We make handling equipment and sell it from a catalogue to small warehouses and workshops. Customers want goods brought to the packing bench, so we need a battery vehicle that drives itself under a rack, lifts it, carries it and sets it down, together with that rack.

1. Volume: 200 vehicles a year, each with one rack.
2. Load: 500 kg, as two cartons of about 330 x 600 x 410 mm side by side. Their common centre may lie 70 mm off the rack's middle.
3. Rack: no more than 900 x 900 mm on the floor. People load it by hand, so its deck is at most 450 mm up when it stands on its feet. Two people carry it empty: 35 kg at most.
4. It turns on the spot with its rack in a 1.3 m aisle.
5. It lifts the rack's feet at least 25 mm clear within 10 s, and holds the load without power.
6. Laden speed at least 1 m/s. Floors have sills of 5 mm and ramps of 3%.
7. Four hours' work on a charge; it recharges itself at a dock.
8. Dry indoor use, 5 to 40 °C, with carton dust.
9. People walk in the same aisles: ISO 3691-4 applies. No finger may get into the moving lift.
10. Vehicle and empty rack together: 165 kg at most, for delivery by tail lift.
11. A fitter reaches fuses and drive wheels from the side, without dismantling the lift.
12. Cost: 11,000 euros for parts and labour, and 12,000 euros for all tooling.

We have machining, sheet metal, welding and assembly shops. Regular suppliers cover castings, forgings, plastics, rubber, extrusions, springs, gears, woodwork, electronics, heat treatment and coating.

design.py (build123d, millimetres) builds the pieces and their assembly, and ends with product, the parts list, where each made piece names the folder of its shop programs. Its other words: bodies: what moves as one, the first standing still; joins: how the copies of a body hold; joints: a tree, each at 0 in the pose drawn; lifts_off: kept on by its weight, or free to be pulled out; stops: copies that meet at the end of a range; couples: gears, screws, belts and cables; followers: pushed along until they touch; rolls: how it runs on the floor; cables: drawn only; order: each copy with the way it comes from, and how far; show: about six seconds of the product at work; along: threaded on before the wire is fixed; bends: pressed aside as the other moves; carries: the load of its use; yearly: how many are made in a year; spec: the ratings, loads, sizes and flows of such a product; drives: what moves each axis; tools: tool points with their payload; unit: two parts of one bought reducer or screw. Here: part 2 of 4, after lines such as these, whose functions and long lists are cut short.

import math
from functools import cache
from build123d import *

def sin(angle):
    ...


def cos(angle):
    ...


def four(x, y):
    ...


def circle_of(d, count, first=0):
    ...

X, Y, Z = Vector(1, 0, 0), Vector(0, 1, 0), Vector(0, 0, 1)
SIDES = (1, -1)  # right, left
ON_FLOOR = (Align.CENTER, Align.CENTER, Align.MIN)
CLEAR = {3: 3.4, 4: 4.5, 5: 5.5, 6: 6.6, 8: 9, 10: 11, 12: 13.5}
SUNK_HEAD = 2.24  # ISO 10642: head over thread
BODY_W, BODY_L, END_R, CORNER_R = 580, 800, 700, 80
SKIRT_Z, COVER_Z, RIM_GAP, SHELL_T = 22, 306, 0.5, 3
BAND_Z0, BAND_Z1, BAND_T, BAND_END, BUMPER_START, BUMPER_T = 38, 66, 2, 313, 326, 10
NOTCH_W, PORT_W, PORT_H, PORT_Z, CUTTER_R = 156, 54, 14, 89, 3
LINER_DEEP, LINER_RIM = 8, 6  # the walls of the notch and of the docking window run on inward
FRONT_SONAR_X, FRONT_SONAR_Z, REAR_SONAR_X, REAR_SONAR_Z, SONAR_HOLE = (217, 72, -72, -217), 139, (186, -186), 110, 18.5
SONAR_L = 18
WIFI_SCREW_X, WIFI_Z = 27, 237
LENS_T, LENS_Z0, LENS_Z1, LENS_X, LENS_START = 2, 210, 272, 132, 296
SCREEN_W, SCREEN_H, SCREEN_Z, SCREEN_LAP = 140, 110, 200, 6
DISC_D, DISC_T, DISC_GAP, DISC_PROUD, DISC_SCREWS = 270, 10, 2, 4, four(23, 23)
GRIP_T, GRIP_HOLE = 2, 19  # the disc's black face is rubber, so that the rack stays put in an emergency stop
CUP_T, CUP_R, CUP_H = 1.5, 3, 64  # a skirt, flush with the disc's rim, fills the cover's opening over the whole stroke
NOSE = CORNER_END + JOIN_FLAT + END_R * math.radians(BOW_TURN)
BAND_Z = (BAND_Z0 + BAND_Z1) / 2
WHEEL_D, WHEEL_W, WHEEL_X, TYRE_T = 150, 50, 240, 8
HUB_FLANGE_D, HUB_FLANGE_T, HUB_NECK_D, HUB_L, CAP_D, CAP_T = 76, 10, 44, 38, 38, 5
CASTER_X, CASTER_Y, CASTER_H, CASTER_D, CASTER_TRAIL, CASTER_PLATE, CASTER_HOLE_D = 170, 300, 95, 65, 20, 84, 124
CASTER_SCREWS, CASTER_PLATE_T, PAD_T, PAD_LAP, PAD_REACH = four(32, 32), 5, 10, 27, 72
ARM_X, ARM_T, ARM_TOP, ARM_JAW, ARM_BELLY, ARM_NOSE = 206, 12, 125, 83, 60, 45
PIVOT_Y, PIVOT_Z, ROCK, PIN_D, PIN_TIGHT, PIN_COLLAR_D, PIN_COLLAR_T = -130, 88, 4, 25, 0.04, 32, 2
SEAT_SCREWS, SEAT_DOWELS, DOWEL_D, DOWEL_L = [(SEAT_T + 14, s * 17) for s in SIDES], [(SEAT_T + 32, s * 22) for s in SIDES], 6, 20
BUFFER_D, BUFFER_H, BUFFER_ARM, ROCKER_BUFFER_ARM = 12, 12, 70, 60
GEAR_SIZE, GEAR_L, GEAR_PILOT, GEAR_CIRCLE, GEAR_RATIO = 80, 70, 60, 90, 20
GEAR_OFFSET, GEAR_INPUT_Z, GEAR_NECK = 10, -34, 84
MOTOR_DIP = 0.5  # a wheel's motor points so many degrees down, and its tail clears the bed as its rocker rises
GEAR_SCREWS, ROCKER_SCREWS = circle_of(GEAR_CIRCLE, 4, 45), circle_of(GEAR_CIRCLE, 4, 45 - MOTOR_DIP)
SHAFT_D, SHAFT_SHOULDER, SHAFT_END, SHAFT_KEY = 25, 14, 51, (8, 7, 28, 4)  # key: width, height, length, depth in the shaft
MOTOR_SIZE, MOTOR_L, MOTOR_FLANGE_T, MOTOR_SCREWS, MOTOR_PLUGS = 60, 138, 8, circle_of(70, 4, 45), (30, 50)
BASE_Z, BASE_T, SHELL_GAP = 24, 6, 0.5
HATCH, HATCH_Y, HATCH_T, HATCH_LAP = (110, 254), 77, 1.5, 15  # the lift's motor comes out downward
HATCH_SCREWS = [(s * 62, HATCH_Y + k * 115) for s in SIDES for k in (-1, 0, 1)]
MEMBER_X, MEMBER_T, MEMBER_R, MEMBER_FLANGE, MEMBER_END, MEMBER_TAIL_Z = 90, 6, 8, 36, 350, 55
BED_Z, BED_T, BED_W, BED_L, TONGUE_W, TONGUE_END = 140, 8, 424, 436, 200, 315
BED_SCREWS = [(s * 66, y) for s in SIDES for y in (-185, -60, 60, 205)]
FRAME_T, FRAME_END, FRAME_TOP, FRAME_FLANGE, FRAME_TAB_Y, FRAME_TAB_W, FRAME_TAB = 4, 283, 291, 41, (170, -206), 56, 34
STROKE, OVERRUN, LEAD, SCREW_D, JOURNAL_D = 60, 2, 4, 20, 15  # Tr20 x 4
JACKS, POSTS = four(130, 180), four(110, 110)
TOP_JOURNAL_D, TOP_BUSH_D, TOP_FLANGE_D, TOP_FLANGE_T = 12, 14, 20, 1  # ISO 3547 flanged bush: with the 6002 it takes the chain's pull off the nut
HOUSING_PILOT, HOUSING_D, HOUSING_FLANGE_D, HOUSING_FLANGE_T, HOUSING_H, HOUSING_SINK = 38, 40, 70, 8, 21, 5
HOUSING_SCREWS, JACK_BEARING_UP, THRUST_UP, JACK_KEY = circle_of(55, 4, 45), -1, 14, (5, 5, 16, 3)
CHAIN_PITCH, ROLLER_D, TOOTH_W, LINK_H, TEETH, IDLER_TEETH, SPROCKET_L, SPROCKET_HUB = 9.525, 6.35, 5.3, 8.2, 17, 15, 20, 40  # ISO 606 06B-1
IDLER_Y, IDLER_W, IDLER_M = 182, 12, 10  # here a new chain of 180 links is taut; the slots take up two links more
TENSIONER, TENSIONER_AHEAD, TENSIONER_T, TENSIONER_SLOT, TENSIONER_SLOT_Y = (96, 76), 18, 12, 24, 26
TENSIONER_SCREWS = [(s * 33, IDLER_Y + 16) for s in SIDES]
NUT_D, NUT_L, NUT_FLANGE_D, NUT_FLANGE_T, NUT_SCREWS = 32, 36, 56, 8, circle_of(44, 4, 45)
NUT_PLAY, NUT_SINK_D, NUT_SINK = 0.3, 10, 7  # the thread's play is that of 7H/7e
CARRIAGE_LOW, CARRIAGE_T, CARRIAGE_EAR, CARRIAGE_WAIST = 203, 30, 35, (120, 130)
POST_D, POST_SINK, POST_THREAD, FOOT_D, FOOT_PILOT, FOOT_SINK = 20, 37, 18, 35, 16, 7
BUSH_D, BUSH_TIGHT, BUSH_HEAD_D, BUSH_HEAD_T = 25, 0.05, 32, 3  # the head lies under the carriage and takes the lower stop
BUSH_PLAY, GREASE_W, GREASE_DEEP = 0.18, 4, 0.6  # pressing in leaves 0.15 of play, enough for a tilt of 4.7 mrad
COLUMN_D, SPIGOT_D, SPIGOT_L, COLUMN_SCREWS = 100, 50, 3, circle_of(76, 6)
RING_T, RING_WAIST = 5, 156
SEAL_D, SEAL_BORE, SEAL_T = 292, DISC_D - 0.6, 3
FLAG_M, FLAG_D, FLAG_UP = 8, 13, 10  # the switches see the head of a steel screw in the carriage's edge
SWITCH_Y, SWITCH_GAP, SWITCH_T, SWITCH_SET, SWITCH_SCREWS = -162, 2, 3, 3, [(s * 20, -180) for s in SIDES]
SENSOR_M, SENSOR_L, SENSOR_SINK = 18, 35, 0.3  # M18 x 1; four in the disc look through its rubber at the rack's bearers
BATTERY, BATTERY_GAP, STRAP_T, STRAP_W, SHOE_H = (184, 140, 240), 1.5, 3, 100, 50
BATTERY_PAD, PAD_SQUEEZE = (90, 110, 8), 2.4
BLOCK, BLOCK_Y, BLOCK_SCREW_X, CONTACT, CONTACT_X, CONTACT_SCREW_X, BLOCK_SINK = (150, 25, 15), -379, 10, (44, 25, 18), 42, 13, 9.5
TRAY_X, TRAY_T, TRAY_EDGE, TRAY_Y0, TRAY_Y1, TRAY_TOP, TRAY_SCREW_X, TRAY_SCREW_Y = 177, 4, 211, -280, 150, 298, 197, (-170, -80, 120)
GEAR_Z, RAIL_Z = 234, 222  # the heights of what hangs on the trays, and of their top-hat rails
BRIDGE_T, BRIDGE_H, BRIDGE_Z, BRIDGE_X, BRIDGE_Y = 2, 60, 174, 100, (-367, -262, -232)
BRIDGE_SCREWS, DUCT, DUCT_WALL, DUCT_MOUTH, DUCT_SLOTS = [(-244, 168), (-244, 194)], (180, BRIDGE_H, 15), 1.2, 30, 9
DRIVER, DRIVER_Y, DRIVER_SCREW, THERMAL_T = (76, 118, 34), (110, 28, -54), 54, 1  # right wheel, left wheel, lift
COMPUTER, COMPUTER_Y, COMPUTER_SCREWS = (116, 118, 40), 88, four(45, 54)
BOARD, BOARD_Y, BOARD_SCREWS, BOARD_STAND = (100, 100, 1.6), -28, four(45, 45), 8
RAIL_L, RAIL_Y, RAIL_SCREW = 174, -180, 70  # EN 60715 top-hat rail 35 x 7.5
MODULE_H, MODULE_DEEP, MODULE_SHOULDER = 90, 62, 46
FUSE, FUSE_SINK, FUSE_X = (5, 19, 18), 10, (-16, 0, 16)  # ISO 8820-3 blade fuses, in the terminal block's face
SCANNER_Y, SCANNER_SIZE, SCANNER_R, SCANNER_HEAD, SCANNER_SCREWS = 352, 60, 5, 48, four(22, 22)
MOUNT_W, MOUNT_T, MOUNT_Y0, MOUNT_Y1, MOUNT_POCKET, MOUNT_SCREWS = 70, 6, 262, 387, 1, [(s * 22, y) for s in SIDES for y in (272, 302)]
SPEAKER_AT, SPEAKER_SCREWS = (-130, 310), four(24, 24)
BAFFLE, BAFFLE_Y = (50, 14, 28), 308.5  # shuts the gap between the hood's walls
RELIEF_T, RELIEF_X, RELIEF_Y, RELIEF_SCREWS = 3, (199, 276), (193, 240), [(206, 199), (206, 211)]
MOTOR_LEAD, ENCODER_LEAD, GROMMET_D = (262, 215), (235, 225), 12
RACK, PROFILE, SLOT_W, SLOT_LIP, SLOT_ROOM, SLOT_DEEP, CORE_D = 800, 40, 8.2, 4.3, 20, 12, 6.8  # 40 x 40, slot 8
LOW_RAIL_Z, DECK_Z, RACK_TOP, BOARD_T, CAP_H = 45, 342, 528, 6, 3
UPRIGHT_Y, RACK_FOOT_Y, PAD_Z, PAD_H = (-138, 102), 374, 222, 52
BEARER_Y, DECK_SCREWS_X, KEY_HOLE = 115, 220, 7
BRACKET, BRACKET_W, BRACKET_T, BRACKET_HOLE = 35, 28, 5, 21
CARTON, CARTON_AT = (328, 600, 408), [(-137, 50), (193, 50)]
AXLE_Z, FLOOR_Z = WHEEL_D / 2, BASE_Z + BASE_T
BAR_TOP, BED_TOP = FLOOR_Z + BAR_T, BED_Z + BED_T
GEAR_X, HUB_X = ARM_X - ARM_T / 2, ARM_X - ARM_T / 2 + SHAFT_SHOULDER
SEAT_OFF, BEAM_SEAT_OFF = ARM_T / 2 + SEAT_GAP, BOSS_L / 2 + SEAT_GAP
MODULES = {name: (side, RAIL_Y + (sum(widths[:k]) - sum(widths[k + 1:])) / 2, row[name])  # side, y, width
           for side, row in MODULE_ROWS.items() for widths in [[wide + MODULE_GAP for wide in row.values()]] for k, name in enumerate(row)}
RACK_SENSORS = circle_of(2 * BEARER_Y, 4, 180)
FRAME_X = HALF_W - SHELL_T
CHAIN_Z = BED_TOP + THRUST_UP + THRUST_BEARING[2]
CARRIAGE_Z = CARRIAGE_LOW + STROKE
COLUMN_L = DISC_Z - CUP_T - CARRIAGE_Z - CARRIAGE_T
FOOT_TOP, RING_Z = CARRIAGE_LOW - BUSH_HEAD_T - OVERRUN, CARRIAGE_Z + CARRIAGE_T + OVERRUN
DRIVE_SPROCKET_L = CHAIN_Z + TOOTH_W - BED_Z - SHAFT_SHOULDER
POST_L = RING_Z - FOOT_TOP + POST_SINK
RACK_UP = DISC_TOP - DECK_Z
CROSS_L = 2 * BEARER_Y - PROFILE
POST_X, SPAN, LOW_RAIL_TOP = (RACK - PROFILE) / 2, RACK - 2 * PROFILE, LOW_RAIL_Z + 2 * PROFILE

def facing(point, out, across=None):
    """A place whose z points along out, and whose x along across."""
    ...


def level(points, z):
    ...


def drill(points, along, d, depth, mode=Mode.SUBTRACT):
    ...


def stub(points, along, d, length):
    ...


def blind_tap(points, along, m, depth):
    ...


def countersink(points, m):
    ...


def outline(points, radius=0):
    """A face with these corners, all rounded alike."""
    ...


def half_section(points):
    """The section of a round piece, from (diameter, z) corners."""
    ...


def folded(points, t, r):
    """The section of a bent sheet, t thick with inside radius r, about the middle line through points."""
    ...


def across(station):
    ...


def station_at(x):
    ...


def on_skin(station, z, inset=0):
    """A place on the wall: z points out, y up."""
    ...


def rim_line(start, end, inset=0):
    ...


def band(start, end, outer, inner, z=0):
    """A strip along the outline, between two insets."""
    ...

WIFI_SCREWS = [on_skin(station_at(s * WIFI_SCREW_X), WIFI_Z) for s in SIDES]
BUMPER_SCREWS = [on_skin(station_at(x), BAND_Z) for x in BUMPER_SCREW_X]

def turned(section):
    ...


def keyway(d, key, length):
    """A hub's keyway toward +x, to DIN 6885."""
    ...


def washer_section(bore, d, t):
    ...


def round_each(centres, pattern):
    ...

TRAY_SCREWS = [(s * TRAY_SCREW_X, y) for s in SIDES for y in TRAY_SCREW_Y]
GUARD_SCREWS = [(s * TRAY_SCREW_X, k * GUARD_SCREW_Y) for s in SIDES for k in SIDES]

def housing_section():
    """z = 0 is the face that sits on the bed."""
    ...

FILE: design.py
@cache
def make_screw_housing():
    with BuildPart() as part:
        revolve(half_section(housing_section()), Axis.Z)
        drill(level(HOUSING_SCREWS, HOUSING_FLANGE_T), -Z, CLEAR[6], HOUSING_FLANGE_T)
    return part.part


def foot_section():
    top, bore = FOOT_TOP - BED_TOP, POST_D + 0.03
    return [(bore + 1, top), (FOOT_D - 1, top), (FOOT_D, top - 0.5), (FOOT_D, 0), (FOOT_PILOT, 0), (FOOT_PILOT, 0.5 - FOOT_SINK), (FOOT_PILOT - 1, -FOOT_SINK),
            (CLEAR[8], -FOOT_SINK), (CLEAR[8], top - POST_SINK), (bore, top - POST_SINK), (bore, top - 0.5)]


@cache
def make_post_foot():
    return turned(foot_section())


def post_section():
    return [(0, POST_L), (POST_D - 2, POST_L), (POST_D, POST_L - 1), (POST_D, 1), (POST_D - 2, 0), (0, 0)]


@cache
def make_guide_post():
    with BuildPart() as part:
        revolve(half_section(post_section()), Axis.Z)
        blind_tap([(0, 0, 0)], Z, 8, POST_THREAD)
        blind_tap([(0, 0, POST_L)], -Z, 8, POST_THREAD)
    return part.part


def bush_section():
    """z = 0 is the face of its head that bears on the carriage."""
    bore, d, top, low = POST_D + BUSH_PLAY, BUSH_D + BUSH_TIGHT, CARRIAGE_T - 0.5, -BUSH_HEAD_T
    return [(bore + 1, top), (d - 1, top), (d, top - 1), (d, 0), (BUSH_HEAD_D, 0), (BUSH_HEAD_D, low + 0.5), (BUSH_HEAD_D - 1, low), (bore + 1, low), (bore, low + 0.5), (bore, top - 0.5)]


GREASE_D, GREASE_Z = POST_D + BUSH_PLAY + 2 * GREASE_DEEP, CARRIAGE_T / 2


@cache
def make_guide_bush():
    with BuildPart() as part:
        revolve(half_section(bush_section()), Axis.Z)
        drill([(0, 0, GREASE_Z)], -Z, GREASE_D, GREASE_W)
    return part.part


def sprocket_cap_section():
    """It stands on the motor's sprocket, clears the key, and its roof stays 1 clear of the shaft's end."""
    roof = SHAFT_END - SHAFT_SHOULDER - DRIVE_SPROCKET_L + 1
    top, bore, relief = roof + CAP_T, SHAFT_D + 0.1, SHAFT_D + 8
    return [(CLEAR[8], top), (CAP_D - 1, top), (CAP_D, top - 0.5), (CAP_D, 0), (relief, 0), (relief, roof - 4.5), (bore + 1, roof - 4.5), (bore, roof - 4), (bore, roof), (CLEAR[8], roof)]


@cache
def make_sprocket_cap():
    return turned(sprocket_cap_section())


@cache
def make_tensioner_plate():
    with BuildPart() as part:
        with BuildSketch():
            with Locations((0, TENSIONER_AHEAD)):
                RectangleRounded(*TENSIONER, 6)
            with Locations(*[(x, TENSIONER_SLOT_Y) for x, _ in TENSIONER_SCREWS]):
                SlotCenterToCenter(TENSIONER_SLOT, CLEAR[8], rotation=90, mode=Mode.SUBTRACT)
        extrude(amount=TENSIONER_T)
        drill([(0, 0, 0)], Z, IDLER_M, TENSIONER_T)
    return part.part


IDLER_Z = CHAIN_Z + (TOOTH_W - IDLER_W) / 2


def spacer_section():
    return washer_section(IDLER_M + 0.5, 18, IDLER_Z - BED_TOP - TENSIONER_T)


@cache
def make_idler_spacer():
    return turned(spacer_section())


def all_round(quarter):
    half = quarter + [(-u, v) for u, v in reversed(quarter)]
    return half + [(-u, -v) for u, v in half]


NUT_HOLES = round_each(JACKS, NUT_SCREWS)
KEY_WAYS = [(x, y) for x, y in BED_SCREWS if abs(y) < CARRIAGE_WAIST[1]]  # for the driver
FLAG = facing((0, -CARRIAGE_WAIST[1], FLAG_UP), -Y)


@cache
def make_carriage():
    """A thick plate, so that the full load tilts its bushes and nuts by little over 1 mrad."""
    (x, y), ear, (waist_x, waist_y) = JACKS[0], CARRIAGE_EAR, CARRIAGE_WAIST
    with BuildPart() as part:
        extrude(outline(all_round([(waist_x, 45), (x + ear, y - ear), (x + ear, y + ear), (x - ear, y + ear), (45, waist_y)]), 30), CARRIAGE_T)
        for points, d in (([(0, 0)], SPIGOT_D + 0.3), (COLUMN_SCREWS, CLEAR[8]), (JACKS, NUT_D + 1), (NUT_HOLES, CLEAR[5] + 0.5), (POSTS, BUSH_D), (KEY_WAYS, 13)):
            drill(level(points, 0), Z, d, CARRIAGE_T)
        drill(level(NUT_HOLES, CARRIAGE_T), -Z, NUT_SINK_D, NUT_SINK)
        blind_tap([FLAG.position], Y, FLAG_M, 16)
    return part.part


def column_section():
    top, d = COLUMN_L, SPIGOT_D - 0.05
    return [(0, top + SPIGOT_L), (d - 1, top + SPIGOT_L), (d, top + SPIGOT_L - 0.5), (d, top), (COLUMN_D - 2, top), (COLUMN_D, top - 1),
            (COLUMN_D, 1), (COLUMN_D - 2, 0), (d, 0), (d, 0.5 - SPIGOT_L), (d - 1, -SPIGOT_L), (0, -SPIGOT_L)]


@cache
def make_lift_column():
    with BuildPart() as part:
        revolve(half_section(column_section()), Axis.Z)
        blind_tap(level(DISC_SCREWS, COLUMN_L), -Z, 8, 22)
        blind_tap(level(COLUMN_SCREWS, 0), Z, 8, 23)
    return part.part


def disc_section():
    return [(0, DISC_T), (DISC_D - 2, DISC_T), (DISC_D, DISC_T - 1), (DISC_D, 1), (DISC_D - 2, 0), (SPIGOT_D + 1, 0), (SPIGOT_D, 0.5), (SPIGOT_D, SPIGOT_L + 0.5), (0, SPIGOT_L + 0.5)]


@cache
def make_lift_disc():
    with BuildPart() as part:
        revolve(half_section(disc_section()), Axis.Z)
        countersink(level(DISC_SCREWS, DISC_T), 8)
        drill(level(RACK_SENSORS, 0), Z, SENSOR_M, DISC_T)
    return part.part


@cache
def make_disc_grip():
    with BuildPart() as part:
        Cylinder(DISC_D / 2 - 1, GRIP_T, align=ON_FLOOR)
        drill(level(DISC_SCREWS, 0), Z, GRIP_HOLE, GRIP_T)
    return part.part


@cache
def make_lift_skirt():
    """A spun cup, mouth down, clamped between the column and the disc; z = 0 is its top."""
    r = DISC_D / 2
    with BuildPart() as part:
        section = folded([((SPIGOT_D + 0.5) / 2, -CUP_T / 2), (r - CUP_T / 2, -CUP_T / 2), (r - CUP_T / 2, -CUP_H)], CUP_T, CUP_R)
        revolve(Plane.XZ * section, Axis.Z)
        drill(level(DISC_SCREWS, 0), -Z, CLEAR[8], CUP_T)
        drill(level(RACK_SENSORS, 0), -Z, SENSOR_M + 1, CUP_T)
    return part.part


@cache
def make_ring_plate():
    """It ties the posts together, carries the screws' upper bushes, and is the upper stop."""
    (x, y), ear = JACKS[0], CARRIAGE_EAR
    with BuildPart() as part:
        extrude(outline(all_round([(x + ear, y + ear), (x - ear, y + ear), (x - ear, RING_WAIST)]), 12), RING_T)
        for points, d in (([(0, 0)], DISC_D + 2 * DISC_GAP), (POSTS, CLEAR[8] + 0.5), (JACKS, TOP_BUSH_D), (NUT_HOLES, NUT_SINK_D)):
            drill(level(points, 0), Z, d, RING_T)
    return part.part


@cache
def make_dust_seal():
    """Felt, drawn free; it sticks under the top cover and hugs the skirt."""
    with BuildPart() as part:
        Cylinder(SEAL_D / 2, SEAL_T, align=ON_FLOOR)
        drill([(0, 0, 0)], Z, SEAL_BORE, SEAL_T)
    return part.part


# A switch trips as the flag's leading edge reaches its axis; its slot sets that point.
SWITCH_Z = (CARRIAGE_LOW + FLAG_UP - FLAG_D / 2, CARRIAGE_Z + FLAG_UP + FLAG_D / 2)


@cache
def make_switch_bracket():
    t = SWITCH_T
    with BuildPart() as part:
        section = folded([(SWITCH_SCREWS[0][1] - 9, BED_TOP + t / 2), (SWITCH_Y + t / 2, BED_TOP + t / 2), (SWITCH_Y + t / 2, SWITCH_Z[1] + 16)], t, t)
        extrude(Plane.YZ * section, 30, both=True)
        drill(level(SWITCH_SCREWS, BED_TOP), Z, CLEAR[5], t)
        with BuildSketch(Plane.XZ.offset(-SWITCH_Y)):
            with Locations(*[(0, z) for z in SWITCH_Z]):
                SlotCenterToCenter(2 * SWITCH_SET, 12.4, rotation=90)
        extrude(amount=-t, mode=Mode.SUBTRACT)
    return part.part


# ---- Carriers of the electrics


def on_tray(side, y, out=0, z=GEAR_Z):
    """A place on a tray's outer face: z points out, y up."""
    return facing((side * (TRAY_X + out), y, z), X * side, Y * side)


def spots(place, points, z=0):
    return [place * Pos(x, y, z) for x, y in points]


DRIVER_SCREWS, RAIL_SCREWS = [(0, s * DRIVER_SCREW) for s in SIDES], [(s * RAIL_SCREW, 0) for s in SIDES]


def tray(side, taps):
    t = TRAY_T
    with BuildPart() as part:
        section = folded([(side * TRAY_EDGE, BED_TOP + t / 2), (side * (TRAY_X - t / 2), BED_TOP + t / 2), (side * (TRAY_X - t / 2), TRAY_TOP)], t, t)
        extrude(Plane.XZ.offset(-TRAY_Y0) * section, TRAY_Y1 - TRAY_Y0, dir=Y)
        drill([(x, y, BED_TOP) for x, y in TRAY_SCREWS if x * side > 0], Z, CLEAR[5] + 0.5, t)
        drill([(x, y, BED_TOP) for x, y in GUARD_SCREWS if x * side > 0], Z, CLEAR[4], t)
        for y, pattern, m in taps:
            drill([p.position for p in spots(on_tray(side, y), pattern)], X * -side, m, t)
        drill([p.position for p in spots(on_tray(side, RAIL_Y, z=RAIL_Z), RAIL_SCREWS)], X * -side, 4, t)
        drill([(side * TRAY_X, y, z) for y, z in BRIDGE_SCREWS], X * -side, 4, t)
    return part.part


@cache
def make_power_tray():
    return tray(1, [(y, DRIVER_SCREWS, 4) for y in DRIVER_Y])


@cache
def make_signal_tray():
    return tray(-1, [(COMPUTER_Y, COMPUTER_SCREWS, 4), (BOARD_Y, BOARD_SCREWS, 3)])


@cache
def make_harness_bridge():
    t, (back, knee, end) = BRIDGE_T, BRIDGE_Y
    leg = [(BRIDGE_X, back), (TRAY_X - TRAY_T - t / 2, knee), (TRAY_X - TRAY_T - t / 2, end)]
    with BuildPart() as part:
        extrude(Pos(0, 0, BRIDGE_Z) * folded([(-x, y) for x, y in reversed(leg)] + leg, t, t), BRIDGE_H / 2, both=True)
        drill([(-TRAY_X, y, z) for y, z in BRIDGE_SCREWS], X, CLEAR[4] + 0.5, 2 * TRAY_X)
    return part.part


@cache
def make_cable_plate():
    (x0, x1), (y0, y1) = RELIEF_X, RELIEF_Y
    with BuildPart() as part:
        with BuildSketch():
            add(outline([(x0, y0), (x1, y0), (x1, y1), (x0, y1)], 5))
            with Locations(MOTOR_LEAD, ENCODER_LEAD):
                Circle(GROMMET_D / 2, mode=Mode.SUBTRACT)
                Rectangle(GROMMET_D - 4.5, y1 - y0, align=(Align.CENTER, Align.MIN), mode=Mode.SUBTRACT)
        extrude(amount=RELIEF_T / 2, both=True)
        drill(level(RELIEF_SCREWS, -RELIEF_T / 2), Z, CLEAR[4], RELIEF_T)
    return part.part


@cache
def make_io_board():
    with BuildPart() as part:
        with BuildSketch():
            RectangleRounded(*BOARD[:2], 3)
        extrude(amount=BOARD[2])
        drill(level(BOARD_SCREWS, 0), Z, 3.2, BOARD[2])
    return part.part


@cache
def make_scanner_mount():
    with BuildPart() as part:
        with BuildSketch():
            with Locations((0, (MOUNT_Y0 + MOUNT_Y1) / 2)):
                Rectangle(MOUNT_W, MOUNT_Y1 - MOUNT_Y0)
        extrude(amount=MOUNT_T)
        with BuildSketch(Plane.XY.offset(MOUNT_T)):
            with Locations((0, SCANNER_Y)):
                RectangleRounded(SCANNER_SIZE + 0.2, SCANNER_SIZE + 0.2, SCANNER_R)
        extrude(amount=-MOUNT_POCKET, mode=Mode.SUBTRACT)
        drill(level(MOUNT_SCREWS, 0), Z, CLEAR[5], MOUNT_T)
        drill(level(round_each([(0, SCANNER_Y)], SCANNER_SCREWS), 0), Z, CLEAR[4], MOUNT_T)
    return part.part


CONTACT_SCREWS = [(s * CONTACT_X + k * CONTACT_SCREW_X, 0) for s in SIDES for k in SIDES]


@cache
def make_contact_block():
    with BuildPart() as part:
        Box(*BLOCK, align=ON_FLOOR)
        drill(level(CONTACT_SCREWS + [(s * BLOCK_SCREW_X, 0) for s in SIDES], 0), Z, CLEAR[5], BLOCK[2])
        drill(level(CONTACT_SCREWS, 0), Z, 10, BLOCK_SINK)
    return part.part


@cache
def make_charge_contact():
    with BuildPart() as part:
        Box(*CONTACT, align=ON_FLOOR)
        drill([(k * CONTACT_SCREW_X, 0, CONTACT[2]) for k in (-1, 0, 1)], -Z, 5, CONTACT[2])
    return part.part


# ---- Rack


def profile_section(cores):
    """Slot-8 profile, 40 wide and 40 high for each core."""
    half, high = PROFILE / 2, PROFILE * len(cores) / 2
    lip, floor, room = half - SLOT_LIP, half - SLOT_DEEP, SLOT_ROOM / 2
    flank = [(half + 1, SLOT_W / 2), (lip, SLOT_W / 2), (lip, room), (room + 2.2, room), (floor, floor - 2.2)]
    slot = outline(flank + [(u, -v) for u, v in reversed(flank)])
    with BuildSketch() as sketch:
        RectangleRounded(PROFILE, 2 * high, 3)
        for y, turn in [(y, turn) for y in cores for turn in (0, 180)] + [(max(cores), 90), (min(cores), 270)]:
            add(Pos(0, y) * Rot(0, 0, turn) * slot, mode=Mode.SUBTRACT)
        with Locations(*[(0, y) for y in cores]):
            Circle(CORE_D / 2, mode=Mode.SUBTRACT)
        with Locations(*four(half - 5, high - 5)):
            RectangleRounded(6, 6, 1.5, mode=Mode.SUBTRACT)
        if len(cores) > 1:
            side = [(7, 12), (11, 8), (18, 8), (18, -8), (11, -8), (7, -12)]
            add(outline(side + [(-u, -v) for u, v in side]), mode=Mode.SUBTRACT)
    return sketch.sketch


def profile(length, cores=(0,), tapped=False, key_holes=()):
    """A length along z. key_holes: (z, direction) for the key that tightens a rail's core screw."""
    with BuildPart() as part:
        extrude(profile_section(cores), length, dir=Z)
        if tapped:
            drill([(0, 0, 0)], Z, 8, 20)
            drill([(0, 0, length)], -Z, 8, 20)
        for z, way in key_holes:
            drill([Z * z - way * (PROFILE / 2)], way, KEY_HOLE, PROFILE)
    return part.part


def post(z0):
    return profile(RACK_TOP - z0, key_holes=[(z - z0, way) for z in (DECK_Z + PROFILE / 2, RACK_TOP - PROFILE / 2) for way in (X, Y)])


@cache
def make_long_post():
    return post(LOW_RAIL_TOP)


@cache
def make_short_post():
    return post(DECK_Z)


@cache
def make_rail():
    return profile(SPAN, tapped=True)


@cache
def make_cross_bearer():
    return profile(CROSS_L, tapped=True)


@cache
def make_deck_side_rail():
    """The two bearers are the same piece: their key holes serve the cross bearers."""
    return profile(SPAN, tapped=True, key_holes=[(SPAN / 2 + s * BEARER_Y, X) for s in SIDES])


@cache
def make_upright():
    return profile(DECK_Z - LOW_RAIL_TOP)


@cache
def make_low_rail():
    return profile(RACK, cores=(-PROFILE / 2, PROFILE / 2))


DECK_SCREWS = four(DECK_SCREWS_X, BEARER_Y)


@cache
def make_deck_board():
    with BuildPart() as part:
        with BuildSketch():
            Rectangle(RACK - 4, RACK - 4)
            with Locations(*four(RACK / 2, RACK / 2)):
                RectangleRounded(2 * PROFILE + 2, 2 * PROFILE + 2, CUTTER_R, mode=Mode.SUBTRACT)
        extrude(amount=BOARD_T)
        countersink(level(DECK_SCREWS, BOARD_T), 6)
    return part.part


# ---- Standard parts

CAP_HEAD = {3: 5.5, 4: 7, 5: 8.5, 6: 10, 8: 13, 10: 16, 12: 18}  # ISO 4762
BUTTON_HEAD = {4: (7.6, 2.2), 6: (10.5, 3.3), 8: (14, 4.4)}  # ISO 7380
KEY_SIZE = {3: 2.5, 4: 3, 5: 4, 6: 5, 8: 6, 10: 8, 12: 10}


def hexagon(flats, z0, z1, mode=Mode.ADD):
    extrude(Plane.XY.offset(z0) * Face(Wire.make_polygon(circle_of(flats / cos(30), 6))), z1 - z0, dir=Z, mode=mode)


@cache
def make_screw(standard, m, length):
    shank = [(m, 0.1 * m - length), (0.8 * m, -length), (0, -length)]
    if standard == "ISO4762":
        top, key, head = m, KEY_SIZE[m], [(0, m), (0.9 * CAP_HEAD[m], m), (CAP_HEAD[m], 0.9 * m), (CAP_HEAD[m], 0), (m, 0)]
    elif standard == "ISO7380":
        d, top = BUTTON_HEAD[m]
        key, head = KEY_SIZE[m] - m / 8, [(0, top), (0.5 * d, top), (0.9 * d, 0.4 * top), (d, 0.15 * top), (d, 0), (m, 0)]
    else:
        top, key, head = 0, KEY_SIZE[m] - m / 8, [(0, 0), (SUNK_HEAD * m, 0), (m, (1 - SUNK_HEAD) * m / 2)]
    with BuildPart() as part:
        revolve(half_section(head + shank), Axis.Z)
        hexagon(key, top - 0.45 * m, top, Mode.SUBTRACT)
    return part.part


@cache
def make_nut(m, flats, high):
    with BuildPart() as part:
        hexagon(flats, 0, high)
        drill([(0, 0, 0)], Z, m, high)
    return part.part


@cache
def make_ring(bore, d, high):
    return turned([(bore, 0), (bore, high), (d, high), (d, 0)])


@cache
def make_bearing_ring(bearing, inner):
    bore, d, wide = bearing
    split = bore + 0.318 * (d - bore)
    return make_ring(bore, split, wide) if inner else make_ring(split + 0.1, d, wide)


@cache
def make_dowel():
    return turned([(0, DOWEL_L), (DOWEL_D - 1.2, DOWEL_L), (DOWEL_D, DOWEL_L - 0.6), (DOWEL_D, 0.6), (DOWEL_D - 1.2, 0), (0, 0)])


@cache
def make_standoff(m, length, stud):
    with BuildPart() as part:
        hexagon(CAP_HEAD[m], 0, length)
        stub([(0, 0, 0)], -Z, m, stud)
        drill([(0, 0, length)], -Z, m, min(length - 1, 10))
    return part.part


def key_section(key, d, z):
    """A DIN 6885 A key, on the floor of its seat in a shaft along z."""
    wide, _, length, deep = key
    with BuildSketch(Plane.YZ.offset(d / 2 - deep)) as sketch:
        with Locations((0, z)):
            SlotOverall(length, wide, rotation=90)
    return sketch.sketch


@cache
def make_key(key, d):
    with BuildPart() as part:
        extrude(key_section(key, d, 0), key[1])
    return part.part


# ---- Bought drive parts

SHAFT_KEY_Z = (SHAFT_SHOULDER + SHAFT_END) / 2


@cache
def make_motor():
    half = MOTOR_SIZE / 2
    with BuildPart() as part:
        with BuildSketch():
            RectangleRounded(MOTOR_SIZE, MOTOR_SIZE, 3)
        extrude(amount=-MOTOR_L)
        with Locations(*level(four(half, half), -MOTOR_FLANGE_T)):
            Box(22, 22, MOTOR_L, align=(Align.CENTER, Align.CENTER, Align.MAX), mode=Mode.SUBTRACT)
        with Locations(*[(x, s * half, -50) for s in SIDES for x in (-12, -6, 0, 6, 12)]):
            Box(2.5, 4, 70, mode=Mode.SUBTRACT)
        with Locations(*[(half, 0, -z) for z in MOTOR_PLUGS]):
            Box(24, 22, 16)
        stub([(0, 0, 0)], Z, 50, 3)
        drill(level(MOTOR_SCREWS, 0), -Z, CLEAR[5], MOTOR_FLANGE_T)
        drill([(0, 0, 3)], -Z, 15.05, MOTOR_L - 15)
        drill([(0, 0, -15)], -Z, 30.6, 60)
    return part.part


@cache
def make_motor_rotor():
    with BuildPart() as part:
        revolve(half_section([(0, 30), (14, 30), (14, 4), (15, 4), (15, -15.05), (30, -15.05), (30, -74.95), (15, -74.95), (15, 20 - MOTOR_L), (0, 20 - MOTOR_L)]), Axis.Z)
        extrude(key_section(JACK_KEY, 14, 19), JACK_KEY[1])
    return part.part


def gear_input(hand):
    """Where the motor's flange sits on a gearbox; hand is the way along y that the motor points."""
    return facing((GEAR_OFFSET, hand * GEAR_NECK, GEAR_INPUT_Z), Y * -hand, Z)


@cache
def make_gearbox(hand):
    face = gear_input(hand)
    with BuildPart() as part:
        with BuildSketch():
            RectangleRounded(GEAR_SIZE, GEAR_SIZE, 5)
        extrude(amount=-GEAR_L)
        stub([(0, 0, 0)], Z, GEAR_PILOT, 6)
        with Locations(face):
            Cylinder(29, GEAR_NECK - GEAR_SIZE / 2 + 1, align=ON_FLOOR)
            Box(MOTOR_SIZE, MOTOR_SIZE, 18, align=ON_FLOOR)
        drill(level(GEAR_SCREWS, 0), -Z, 8, 16)
        drill([p.position for p in spots(face, MOTOR_SCREWS)], Y * -hand, 5, 12)
        for d, depth in ((50.04, 4), (30, 36), (12.05, GEAR_NECK)):
            drill([face.position], Y * -hand, d, depth)
        drill([(0, 0, 6)], -Z, 35.05, GEAR_L)
        drill([(0, 0, -6)], -Z, 46, 10)
    return part.part


@cache
def make_gearbox_input():
    with BuildPart() as part:
        revolve(half_section([(14, 4), (14, 31), (0, 31), (0, GEAR_NECK - 18), (12, GEAR_NECK - 18), (12, 35.95), (28, 35.95), (28, 4)]), Axis.Z)
        keyway(14, JACK_KEY, 31)
    return part.part


@cache
def make_gearbox_output():
    with BuildPart() as part:
        revolve(half_section([(0, SHAFT_END), (SHAFT_D - 1, SHAFT_END), (SHAFT_D, SHAFT_END - 0.5), (SHAFT_D, SHAFT_SHOULDER), (35, SHAFT_SHOULDER), (35, -6.05),
                              (45, -6.05), (45, -15.95), (35, -15.95), (35, 8 - GEAR_L), (0, 8 - GEAR_L)]), Axis.Z)
        extrude(key_section(SHAFT_KEY, SHAFT_D, SHAFT_KEY_Z), SHAFT_KEY[1], mode=Mode.SUBTRACT)
        drill([(0, 0, SHAFT_END)], -Z, 8, 19)
    return part.part


@cache
def make_caster_plate():
    """The plate and the fork of a caster share the point on the floor under its swivel."""
    under = CASTER_H - CASTER_PLATE_T
    with BuildPart() as part:
        with BuildSketch(Plane.XY.offset(under)):
            RectangleRounded(CASTER_PLATE, CASTER_PLATE, 8)
        extrude(amount=CASTER_PLATE_T)
        revolve(half_section([(0, under), (64, under), (64, under - 7), (20, under - 7), (20, under - 12), (30, under - 12), (30, under - 15), (0, under - 15)]), Axis.Z)
        drill(level(CASTER_SCREWS, under), Z, CLEAR[8], CASTER_PLATE_T)
    return part.part


@cache
def make_caster_fork():
    top, axle = CASTER_H - CASTER_PLATE_T - 7, CASTER_D / 2
    with BuildPart() as part:
        revolve(half_section([(20.1, top), (64, top), (64, top - 9), (50, top - 13), (0, top - 13), (0, top - 8.1), (30.2, top - 8.1), (30.2, top - 4.9), (20.1, top - 4.9)]), Axis.Z)
        leg = outline([(22, top - 11), (-24, top - 11), (-CASTER_TRAIL - 14, axle - 13), (-CASTER_TRAIL + 12, axle - 13)], 1)
        extrude(Plane.YZ * leg, 5.9, both=True)
        drill([(-6, -CASTER_TRAIL, axle)], X, 12.05, 12)
    return part.part


@cache
def make_caster_wheel():
    side = [(0, 24), (20, 24), (22, 22), (46, 22), (48, 24), (CASTER_D - 4, 24), (CASTER_D, 21), (CASTER_D, 9), (CASTER_D - 4, 6), (12, 6)]
    return turned(side + [(d, -z) for d, z in reversed(side)])


@cache
def make_buffer():
    return turned([(0, BUFFER_H), (BUFFER_D - 4, BUFFER_H), (BUFFER_D, BUFFER_H - 3), (BUFFER_D, 0), (4, 0), (4, -6), (0, -6)])


def pitch_radius(teeth):
    return CHAIN_PITCH / 2 / sin(180 / teeth)


def sprocket_section(teeth):
    r = pitch_radius(teeth)
    with BuildSketch() as sketch:
        Circle(r + 1.8)
        with PolarLocations(r + 1.5, teeth):
            SlotCenterToCenter(3, ROLLER_D + 0.2, mode=Mode.SUBTRACT)
    return sketch.sketch


@cache
def make_sprocket(bore, key, length):
    with BuildPart() as part:
        extrude(sprocket_section(TEETH), TOOTH_W)
        Cylinder(SPROCKET_HUB / 2, length, align=ON_FLOOR)
        drill([(0, 0, 0)], Z, bore + 0.02, length)
        keyway(bore, key, length)
    return part.part


@cache
def make_idler_sprocket():
    with BuildPart() as part:
        extrude(Pos(0, 0, CHAIN_Z - IDLER_Z) * sprocket_section(IDLER_TEETH), TOOTH_W)
        with Locations((0, 0, 1)):
            Cylinder(17, IDLER_W - 2, align=ON_FLOOR)
        drill([(0, 0, 0)], Z, 18.05, IDLER_W)
    return part.part


# The chain's wheels in its order, counter-clockwise: centre and pitch radius, which is negative where it runs round the other way.
CHAIN_WHEELS = [(JACKS[0], pitch_radius(TEETH)), ((0, IDLER_Y), -pitch_radius(IDLER_TEETH)), (JACKS[1], pitch_radius(TEETH)),
                (JACKS[2], pitch_radius(TEETH)), ((0, 0), -pitch_radius(TEETH)), (JACKS[3], pitch_radius(TEETH))]


def chain_spans(out):
    spans = []
    for (a, ra), (b, rb) in zip(CHAIN_WHEELS, CHAIN_WHEELS[1:] + CHAIN_WHEELS[:1]):
        step = Vector(b) - Vector(a)
        right = step.normalized().rotate(Axis.Z, -math.degrees(math.acos((ra - rb) / step.length)))
        spans.append((Vector(a) + right * (ra + out), Vector(b) + right * (rb + out)))
    return spans


def chain_loop(out):
    spans = chain_spans(out)
    wraps = [Edge.make_tangent_arc(b, b - a, c) for (a, b), (c, _) in zip(spans, spans[1:] + spans[:1])]
    return Wire([*[Edge.make_line(a, b) for a, b in spans], *wraps])


@cache
def make_chain():
    """The two rows of link plates are drawn as bands, with rollers on the free spans only"""
    links = Face(chain_loop(LINK_H / 2), [chain_loop(-LINK_H / 2)])
    rollers = [a + (b - a).normalized() * (CHAIN_PITCH * k) for a, b in chain_spans(0) for k in range(3, int((b - a).length / CHAIN_PITCH) - 2)]
    with BuildPart() as part:
        extrude(Pos(0, 0, -0.04) * links, 2.5, dir=-Z)
        extrude(Pos(0, 0, TOOTH_W + 0.04) * links, 2.5, dir=Z)
        stub([p - Z for p in rollers], Z, ROLLER_D, TOOTH_W + 2)
    return part.part

JACK_KEY_Z, JACK_TIP = SPROCKET_L / 2, BED_Z - 2 - CHAIN_Z


@cache
def make_lead_screw():
    """z = 0 is the face of its thrust bearing; an M12 x 1 thread ends the journal."""
    shoulder, top, neck = RING_Z - 1 - CHAIN_Z, RING_Z + RING_T + 2 - CHAIN_Z, BED_TOP + JACK_BEARING_UP + 0.5 - CHAIN_Z
    with BuildPart() as part:
        revolve(half_section([(0, top), (TOP_JOURNAL_D - 2, top), (TOP_JOURNAL_D, top - 1), (TOP_JOURNAL_D, shoulder), (SCREW_D - 2, shoulder), (SCREW_D, shoulder - 1),
                              (SCREW_D, SPROCKET_L), (JOURNAL_D, SPROCKET_L), (JOURNAL_D, neck + 0.5), (JOURNAL_D - 1, neck),
                              (12, neck), (12, JACK_TIP + 0.5), (11, JACK_TIP), (0, JACK_TIP)]), Axis.Z)
        extrude(key_section(JACK_KEY, JOURNAL_D, JACK_KEY_Z), JACK_KEY[1], mode=Mode.SUBTRACT)
    return part.part


@cache
def make_top_bush():
    bore = TOP_JOURNAL_D + 0.08
    return turned([(bore, TOP_FLANGE_T), (TOP_FLANGE_D, TOP_FLANGE_T), (TOP_FLANGE_D, 0), (TOP_BUSH_D + 0.04, 0), (TOP_BUSH_D + 0.04, 0.5 - RING_T), (TOP_BUSH_D - 0.6, -RING_T), (bore, -RING_T)])


LOCK_NUT_H = 7.6


@cache
def make_bearing_nut():
    with BuildPart() as part:
        revolve(half_section([(12, 0), (18, 0), (21, 1), (21, 5), (18, 5), (18, LOCK_NUT_H), (12, LOCK_NUT_H)]), Axis.Z)
        with PolarLocations(10.5, 4):
            Box(3, 3, 5, align=ON_FLOOR, mode=Mode.SUBTRACT)
    return part.part


@cache
def make_lead_nut():
    bore, top = SCREW_D + NUT_PLAY, NUT_L - NUT_FLANGE_T
    with BuildPart() as part:
        revolve(half_section([(bore, top), (NUT_D - 2, top), (NUT_D, top - 1), (NUT_D, 0), (NUT_FLANGE_D, 0), (NUT_FLANGE_D, -NUT_FLANGE_T), (bore, -NUT_FLANGE_T)]), Axis.Z)
        drill(level(NUT_SCREWS, 0), -Z, 5, NUT_FLANGE_T)
    return part.part


# ---- Bought electrics

BATTERY_PLUG_Y, BATTERY_PLUG_Z = (25, -30), BATTERY[2] - 30


@cache
def make_battery():
    with BuildPart() as part:
        Box(*BATTERY, align=ON_FLOOR)
        fillet(part.edges(), 4)
        with Locations(*[(s * BATTERY[0] / 2, y, BATTERY_PLUG_Z) for s in SIDES for y in BATTERY_PLUG_Y]):
            Box(20, 36, 20)
    return part.part


@cache
def make_battery_pad():
    """Drawn free; the strap squeezes it by 30%."""
    with BuildPart() as part:
        Box(*BATTERY_PAD, align=ON_FLOOR)
    return part.part


def finned_case(size, ears, sockets):
    """A case on a mounting plate, with cooling slots along both sides and sockets (x, y, width, height) on its face."""
    wide, high, deep = size
    with BuildPart() as part:
        Box(wide, high, 3, align=ON_FLOOR)
        Box(wide, high - 22, deep, align=ON_FLOOR)
        with Locations(*[(s * wide / 2, y, deep / 2 + 2) for s in SIDES for y in range(-36, 37, 12)]):
            Box(3, 4, deep - 14, mode=Mode.SUBTRACT)
        for x, y, w, h in sockets:
            with Locations((x, y, deep)):
                Box(w, h, 8, align=ON_FLOOR)
        drill(level(ears, 0), Z, CLEAR[4], 3)
    return part.part


DRIVER_PLUGS = {"supply": (-20, -34, 22, 14), "motor": (4, -14, 26, 14), "encoder": (24, 4, 22, 12), "bus in": (-24, 40, 14, 12), "bus out": (24, 40, 14, 12),
                "STO in": (-24, 22, 16, 12), "STO out": (24, 22, 16, 12), "logic": (20, -36, 18, 10), "limits": (-24, 2, 18, 10),
                "brake": (-25, -14, 14, 10), "ready": (0, 22, 16, 10)}
COMPUTER_PLUGS = {"supply": (44, -36, 14, 12), "board": (44, 0, 14, 12), "wifi": (44, 36, 16, 14), "scanner": (-44, 10, 16, 14), "screen": (-44, -20, 16, 10), "drives": (-44, 36, 14, 12),
                  "battery": (20, -36, 14, 12), "safety": (44, 18, 16, 14)}


@cache
def make_servo_driver():
    return finned_case(DRIVER, DRIVER_SCREWS, DRIVER_PLUGS.values())


@cache
def make_computer():
    return finned_case(COMPUTER, COMPUTER_SCREWS, COMPUTER_PLUGS.values())


@cache
def make_thermal_pad():
    with BuildPart() as part:
        Box(*DRIVER[:2], THERMAL_T, align=ON_FLOOR)
        drill(level(DRIVER_SCREWS, 0), Z, CLEAR[4], THERMAL_T)
    return part.part


@cache
def make_din_rail():
    side = [(12.5, 1), (12.5, 7.5), (17.5, 7.5), (17.5, 6.5), (13.5, 6.5), (13.5, 0)]
    with BuildPart() as part:
        extrude(Plane.YZ * outline(side + [(-u, v) for u, v in reversed(side)]), RAIL_L / 2, both=True)
        drill(level(RAIL_SCREWS, 0), Z, CLEAR[4], 1)
    return part.part


@cache
def make_rail_module(wide, high=MODULE_H, deep=MODULE_DEEP):
    """A housing that snaps onto the top-hat rail; its terminals lie on the two shoulders."""
    half = high / 2
    side = [(17.5, 7.5), (17.5, 6.5), (17, 6.5), (17.8, 4), (half, 4), (half, MODULE_SHOULDER), (22.5, MODULE_SHOULDER), (22.5, deep)]
    with BuildPart() as part:
        extrude(Plane.YZ * outline(side + [(-u, v) for u, v in reversed(side)]), wide / 2, both=True)
    return part.part


@cache
def make_terminal_block():
    with BuildPart() as part:
        add(make_rail_module(MODULES["Terminal block"][2]))
        with Locations(*[(x, 0, MODULE_DEEP - FUSE_SINK) for x in FUSE_X]):
            Box(FUSE[0] - 0.04, FUSE[1] - 0.04, FUSE_SINK, align=ON_FLOOR, mode=Mode.SUBTRACT)
    return part.part


@cache
def make_blade_fuse():
    """Body and blades are drawn as one block"""
    with BuildPart() as part:
        Box(*FUSE, align=ON_FLOOR)
    return part.part


@cache
def make_scanner():
    with BuildPart() as part:
        with BuildSketch():
            RectangleRounded(SCANNER_SIZE, SCANNER_SIZE, SCANNER_R + 0.5)
        extrude(amount=26)
        revolve(half_section([(0, 26), (SCANNER_HEAD, 26), (SCANNER_HEAD - 6, 52), (SCANNER_HEAD, 52), (SCANNER_HEAD, 62), (SCANNER_HEAD - 6, 65), (0, 65)]), Axis.Z)
        drill(level(SCANNER_SCREWS, 0), Z, 4, 8)
    return part.part


@cache
def make_sonar():
    """z = 0 is the face that its bezel lies on; two sprung barbs hold it in its hole."""
    d, back = SONAR_HOLE - 0.2, -SHELL_T - 0.05
    with BuildPart() as part:
        revolve(half_section([(0, 1), (15, 1), (16, 1.6), (22, 1.6), (24, 0), (d, 0), (d, 4 - SONAR_L), (8, 4 - SONAR_L), (8, -SONAR_L), (0, -SONAR_L)]), Axis.Z)
        for s in SIDES:
            extrude(Plane.YZ * outline([(s * (d / 2 - 1), back), (s * (d / 2 + 0.6), back), (s * (d / 2 - 1), back - 9)]), 1.5, both=True)
    return part.part


BUTTON_NUT_D, BUTTON_DEEP = 28, 42


@cache
def make_push_button():
    with BuildPart() as part:
        with BuildSketch():
            RectangleRounded(26, 26, 3)
        extrude(amount=2.5)
        revolve(half_section([(0, 7), (16, 6.6), (20, 5), (20, 1), (22, 1), (22, -18), (20, -18), (20, -BUTTON_DEEP), (0, -BUTTON_DEEP)]), Axis.Z)
    return part.part


@cache
def make_key_switch():
    with BuildPart() as part:
        revolve(half_section([(0, 5), (18, 5), (20, 3), (27, 3), (29, 0), (22, 0), (22, -18), (20, -18), (20, -BUTTON_DEEP), (0, -BUTTON_DEEP)]), Axis.Z)
        with Locations((0, 0, 5)):
            Box(2, 9, 16, mode=Mode.SUBTRACT)
    return part.part


@cache
def make_touch_screen():
    wide, high, back = SCREEN_W - 2 * SCREEN_LAP - 0.4, SCREEN_H - 2 * SCREEN_LAP - 0.4, -SHELL_T - 0.05
    with BuildPart() as part:
        with BuildSketch():
            RectangleRounded(SCREEN_W, SCREEN_H, 4)
        extrude(amount=3)
        with BuildSketch():
            RectangleRounded(wide, high, 2)
        extrude(amount=-16)
        with Locations((0, 0, 3)):
            Box(SCREEN_W - 24, SCREEN_H - 24, 1.6, mode=Mode.SUBTRACT)
        for s in SIDES:
            extrude(Plane.YZ * outline([(s * (high / 2 - 1), back), (s * (high / 2 + 0.7), back), (s * (high / 2 - 1), back - 10)]), 10, both=True)
    return part.part


@cache
def make_safety_edge():
    with BuildPart() as part:
        extrude(band(BUMPER_START, across(BUMPER_START), -BUMPER_T, 0, BAND_Z0), BAND_Z1 - BAND_Z0, dir=Z)
        sweep(on_skin(BUMPER_START, BAND_Z) * Rot(0, -90, 0) * bumper_shoulders(), Wire(rim_line(BUMPER_START, across(BUMPER_START))), mode=Mode.SUBTRACT)
        with Locations(*BUMPER_SCREWS):
            Cylinder(2, 13, mode=Mode.SUBTRACT)
    return part.part


def bumper_shoulders():
    half = (BAND_Z1 - BAND_Z0) / 2
    with BuildSketch() as sketch:
        for s in SIDES:
            add(outline([(BUMPER_T - 5, s * (half + 1)), (BUMPER_T + 1, s * (half - 5)), (BUMPER_T + 1, s * (half + 1))]))
    return sketch.sketch


@cache
def make_light_strip():
    with BuildPart() as part:
        extrude(band(LENS_START + 4, station_at(LENS_X + 4), SHELL_T + LENS_T, SHELL_T + LENS_T + 3), (LENS_Z1 - LENS_Z0) / 2 - 4, both=True)
    return part.part


WIFI_H, WIFI_DEEP = 56, 14


@cache
def make_wifi_client():
    with BuildPart() as part:
        extrude(band(NOSE - 45, NOSE + 45, SHELL_T, SHELL_T + WIFI_DEEP, WIFI_Z), WIFI_H / 2, both=True)
        with Locations(*WIFI_SCREWS):
            Cylinder(2, 20, mode=Mode.SUBTRACT)
    return part.part


@cache
def make_docking_receiver():
    half, inset = PORT_W / 2 + LINER_RIM, SHELL_T + LINER_DEEP
    with BuildPart() as part:
        extrude(band(NOSE - half, NOSE + half, inset, inset + WIFI_DEEP, PORT_Z), PORT_H / 2 + LINER_RIM, both=True)
    return part.part


@cache
def make_speaker():
    with BuildPart() as part:
        with BuildSketch():
            RectangleRounded(60, 60, 6)
        extrude(amount=7)
        revolve(half_section([(0, 7), (48, 7), (32, 20), (32, 30), (0, 30)]), Axis.Z)
        with Locations((0, 0, 0)):
            Cone(21, 8, 6, align=ON_FLOOR, mode=Mode.SUBTRACT)
        drill(level(SPEAKER_SCREWS, 0), Z, 4, 7)
    return part.part


SWITCH_L = 50


@cache
def make_limit_switch():
    return turned([(0, 0), (10.5, 0), (10.5, -2), (12, -2), (12, 6 - SWITCH_L), (9, 6 - SWITCH_L), (9, -SWITCH_L), (0, -SWITCH_L)])


@cache
def make_rack_sensor():
    return turned([(0, 0), (SENSOR_M - 1, 0), (SENSOR_M, -0.5), (SENSOR_M, 3 - SENSOR_L), (14, 3 - SENSOR_L), (14, -SENSOR_L), (0, -SENSOR_L)])


@cache
def make_baffle():
    with BuildPart() as part:
        Box(*BAFFLE, align=ON_FLOOR)
    return part.part


@cache
def make_grommet(bore):
    half = RELIEF_T / 2
    side = [(bore + 0.1, half + 2), (GROMMET_D, half + 2), (GROMMET_D + 3, half), (GROMMET_D, half)]
    return turned(side + [(d, -z) for d, z in reversed(side)])


HOLDER_STEMS, HOLDER_EYE, HOLDER_WALL, HOLDER_FOOT, HOLDER_SLIT = {"Low cable holder": 2, "Tall cable holder": 30}, 16, 1.2, 14, 2


@cache
def make_cable_holder(stem):
    """The cables run along x through its eye; they are pressed in between its two springy horns."""
    with BuildPart() as part:
        Box(HOLDER_FOOT, HOLDER_FOOT, HOLDER_WALL, align=ON_FLOOR)
        Box(5, 5, stem, align=ON_FLOOR)
        with BuildSketch(Plane.YZ):
            with Locations((0, stem + HOLDER_EYE / 2)):
                RectangleRounded(HOLDER_EYE + 2 * HOLDER_WALL, HOLDER_EYE + 2 * HOLDER_WALL, 2 + HOLDER_WALL)
                RectangleRounded(HOLDER_EYE, HOLDER_EYE, 2, mode=Mode.SUBTRACT)
                Rectangle(HOLDER_SLIT, HOLDER_EYE, align=(Align.CENTER, Align.MIN), mode=Mode.SUBTRACT)
        extrude(amount=2.5, both=True)
    return part.part


@cache
def make_wiring_duct():
    """The cables run along x; the hooked fingers of its walls keep them in."""
    long, wide, deep = DUCT
    with BuildPart() as part:
        Box(*DUCT, align=ON_FLOOR)
        with Locations((0, 0, DUCT_WALL)):
            Box(long, wide - 2 * DUCT_WALL, deep - 2 * DUCT_WALL, align=ON_FLOOR, mode=Mode.SUBTRACT)
            Box(long, DUCT_MOUTH, deep, align=ON_FLOOR, mode=Mode.SUBTRACT)
            with GridLocations(long / (DUCT_SLOTS + 1), 0, DUCT_SLOTS, 1):
                Box(4, wide, deep, align=ON_FLOOR, mode=Mode.SUBTRACT)
    return part.part


# ---- Bought parts of the rack, and its load


@cache
def make_corner_bracket():
    with BuildPart() as part:
        extrude(outline([(0, 0), (BRACKET, 0), (BRACKET, BRACKET_T), (BRACKET_T, BRACKET), (0, BRACKET)]), BRACKET_W / 2, both=True)
        with Locations((BRACKET_T, BRACKET_T, 0)):
            Box(BRACKET, BRACKET, BRACKET_W - 6, align=(Align.MIN, Align.MIN, Align.CENTER), mode=Mode.SUBTRACT)
        drill([(BRACKET_HOLE, 0, 0)], Y, CLEAR[6], BRACKET_T)
        drill([(0, BRACKET_HOLE, 0)], X, CLEAR[6], BRACKET_T)
    return part.part


@cache
def make_slot_nut(m):
    """z = 0 is the profile's face; the slot runs along x."""
    side = [(3.9, -1), (3.9, -SLOT_LIP), (8.5, -SLOT_LIP), (8.5, -8.5), (6.5, -10.5)]
    with BuildPart() as part:
        extrude(Plane.YZ * outline(side + [(-u, v) for u, v in reversed(side)]), 9, both=True)
        drill([(0, 0, 0)], -Z, m, SLOT_DEEP)
    return part.part


@cache
def make_end_cap(cores):
    with BuildPart() as part:
        with BuildSketch():
            RectangleRounded(PROFILE, PROFILE * len(cores), 3)
        extrude(amount=CAP_H)
        stub([(0, cores[0], 0)], -Z, CORE_D + 0.04, 8)
        for y in cores[1:]:  # a blade, which only keeps the cap from turning
            with Locations((0, y, 0)):
                Box(CORE_D - 0.8, 2, 8, align=(Align.CENTER, Align.CENTER, Align.MAX))
    return part.part


@cache
def make_levelling_foot():
    tip = LOW_RAIL_Z + SLOT_DEEP - 1
    with BuildPart() as part:
        revolve(half_section([(0, 6), (38, 6), (38, 10), (18, 18), (8, 18), (8, tip), (0, tip)]), Axis.Z)
        hexagon(13, 18, 24)
    return part.part


@cache
def make_foot_pad():
    return turned([(0, 0), (38, 0), (40, 1), (40, 6), (0, 6)])


@cache
def make_post_pad():
    half = PROFILE / 2
    with BuildPart() as part:
        extrude(outline([(half, -half), (half, -half - 1), (-half - 1, -half - 1), (-half - 1, half), (-half, half), (-half, -half)]), PAD_H)
    return part.part


@cache
def make_rail_pad():
    with BuildPart() as part:
        Box(1, RACK, 2 * PROFILE, align=ON_FLOOR)
    return part.part


@cache
def make_carton():
    with BuildPart() as part:
        Box(*CARTON, align=ON_FLOOR)
        fillet(part.edges(), 4)
        with Locations((0, 0, CARTON[2])):
            Box(3, CARTON[1], 4, mode=Mode.SUBTRACT)
    return part.part


# ---- Where each copy lies. Pairs are right, then left; the third drive is the lift's, the third pivot the beam's.

HERE, TURNED, OVER = Location(), Rot(0, 0, 180), Rot(180, 0, 0)
HANDS = (-1, 1, 1)
DRIVES = [facing((s * GEAR_X, 0, AXLE_Z), X * s, Z.rotate(Axis.X, -MOTOR_DIP)) for s in SIDES] + [Pos(0, 0, BED_Z)]
MOTORS = [drive * gear_input(hand) * Rot(0, 0, turn) for drive, hand, turn in zip(DRIVES, HANDS, (0, 0, 90))]
WHEELS = [drive * Pos(0, 0, WHEEL_X - GEAR_X) for drive in DRIVES[:2]]
HUBS = [drive * Pos(0, 0, SHAFT_SHOULDER) for drive in DRIVES[:2]]
PIVOTS = [Pos(s * ARM_X, PIVOT_Y, BAR_TOP) for s in SIDES] + [Pos(0, CASTER_Y, BAR_TOP) * Rot(0, 0, 90)]
SEATS = [pivot * turn * Pos(off, 0, 0) for pivot, off in zip(PIVOTS, (SEAT_OFF, SEAT_OFF, BEAM_SEAT_OFF)) for turn in (HERE, TURNED)]
PIVOT_AXIS = facing((0, 0, PIVOT_Z - BAR_TOP), X)
SCANNER = Pos(0, SCANNER_Y, BED_TOP + MOUNT_T - MOUNT_POCKET)
CONTACTS = Pos(0, BLOCK_Y, FLOOR_Z)
SWITCHES = [facing((0, -CARRIAGE_WAIST[1] - FLAG_M - SWITCH_GAP, z), Y) for z in SWITCH_Z]
BUTTON_NUT_IN = CORNER_R - math.sqrt((CORNER_R - SHELL_T) ** 2 - (BUTTON_NUT_D / 2) ** 2)


def flat(points, z, turn=HERE):
    return [Pos(x, y, z) * turn for x, y in points]


def each(places, points=((0, 0),), z=0, turn=HERE):
    return [spot * turn for place in places for spot in spots(place, points, z)]


def both_sides(z):
    """A curved strip serves the other side upside down."""
    return [Pos(0, 0, z), Pos(0, 0, z) * Rot(0, 180, 0)]


def at_rear(places):
    return [TURNED * place for place in places]


LIFTED = Pos(0, 0, RACK_UP)
DECK_AXIS, TOP_AXIS = DECK_Z + PROFILE / 2, RACK_TOP - PROFILE / 2
BEARERS = [LIFTED * facing((-SPAN / 2, s * BEARER_Y, DECK_AXIS), X, Y) for s in SIDES]
CROSS_BEARERS = [LIFTED * facing((s * BEARER_Y, -CROSS_L / 2, DECK_AXIS), Y, X) for s in SIDES]
RAILS = [LIFTED * facing((-SPAN / 2, s * POST_X, z), X, Y) for z in (DECK_AXIS, TOP_AXIS) for s in SIDES]
RAILS += [LIFTED * facing((s * POST_X, -SPAN / 2, TOP_AXIS), Y, X) for s in SIDES]
SIDE_RAILS = [LIFTED * facing((s * POST_X, -SPAN / 2, DECK_AXIS), Y, X) for s in SIDES]
LOW_RAILS = [LIFTED * facing((s * POST_X, -RACK / 2, LOW_RAIL_Z + PROFILE), Y, X) for s in SIDES]
RACK_FEET = [LIFTED * Pos(s * POST_X, k * RACK_FOOT_Y, 0) for s in SIDES for k in SIDES]


def rack_corners():
    """Each corner bracket: its corner, the way along its rail and along its post, and the rail's and the post's copy."""
    corners = []
    for i, s in enumerate(SIDES):
        x = s * POST_X
        for j, k in enumerate(SIDES):
            post_copy = f"{'Short' if k > 0 else 'Long'} post-{i + 1}"
            corners.append(((s * SPAN / 2, k * POST_X, RACK_TOP - PROFILE), X * -s, -Z, f"Rail-{3 + j}", post_copy))
            corners.append(((x, k * SPAN / 2, RACK_TOP - PROFILE), Y * -k, -Z, f"Rail-{5 + i}", post_copy))
        legs = [(-POST_X, 1, f"Long post-{i + 1}")] + [(y, k, f"Upright-{2 * i + n + 1}") for n, y in enumerate(UPRIGHT_Y) for k in SIDES]
        for y, k, leg in legs:
            corners.append(((x, y + k * PROFILE / 2, DECK_Z), Y * k, -Z, f"Deck side rail-{i + 1}", leg))
            corners.append(((x, y + k * PROFILE / 2, LOW_RAIL_TOP), Y * k, Z, f"Low rail-{i + 1}", leg))
    return corners


CORNERS = rack_corners()
BRACKETS = [LIFTED * facing(point, a.cross(b), a) for point, a, b, *_ in CORNERS]
BRACKET_NUTS = [place * leg for place in BRACKETS for leg in (facing((BRACKET_HOLE, 0, 0), Y, X), facing((0, BRACKET_HOLE, 0), X, Y))]

FRAME_IN, TRAYS = FRAME_X - FRAME_T, list(zip(("Power tray-1", "Signal tray-1"), SIDES))
HOLDERS = {  # the piece that each sticks to, and its place there
    "Low cable holder": [
        *[("Bed-1", facing((x, y, BED_TOP), Z, along)) for x, y, along in ((204, 162, Y), (68, -201, X))],
        *[("Right side frame-1", facing((FRAME_IN, y, z), -X, along)) for y, z, along in ((134, 193, Z), (110, 168, Y))],
        *[("Left side frame-1", facing((-FRAME_IN, y, z), X, along)) for y, z, along in ((127, 193, Z), (-8, 270, Y))],
        *[("Left side member-1", facing((-MEMBER_X, y, 48), -X, Y)) for y in (182, -54)],
        *[("Left side member-1", facing((MEMBER_T - MEMBER_X, 195, z), X, Y)) for z in (72, 106)],
        *[("Power tray-1", facing((200, y, BED_TOP + TRAY_T), Z, Y)) for y in (-260, -140)],
        *[(tray, facing((s * TRAY_X, y, 284), X * s, Y)) for tray, s in TRAYS for y in (-264, -190)],
        ("Carriage-1", facing((-CARRIAGE_WAIST[0], 20, CARRIAGE_Z + 22), -X, Z)), ("Signal tray-1", facing((TRAY_T - TRAY_X, 20, 262), X, Z)),
        *[("Rear shell-1", TURNED * on_skin(station_at(x), z, SHELL_T) * OVER) for x, z in ((110, 128), (-110, 128), (110, 270), (-110, 270), (80, WIFI_Z))]],
    "Tall cable holder": [
        *[("Left side frame-1", facing((-FRAME_IN, y, z), X, Y)) for y, z in ((152, 275), (244, 272), (95, 241))],
        ("Signal tray-1", facing((-TRAY_X, 6, 178), -X, Y))],
}

AT = {
    **{name: [place for _, place in holders] for name, holders in HOLDERS.items()},
    "Base plate": [Pos(0, 0, BASE_Z)],
    "Floor hatch": [Pos(0, 0, BASE_Z - HATCH_T)],
    "Hatch screw": flat(HATCH_SCREWS, BASE_Z - HATCH_T, OVER),
    "Bolster": [Pos(0, PIVOT_Y, FLOOR_Z)],
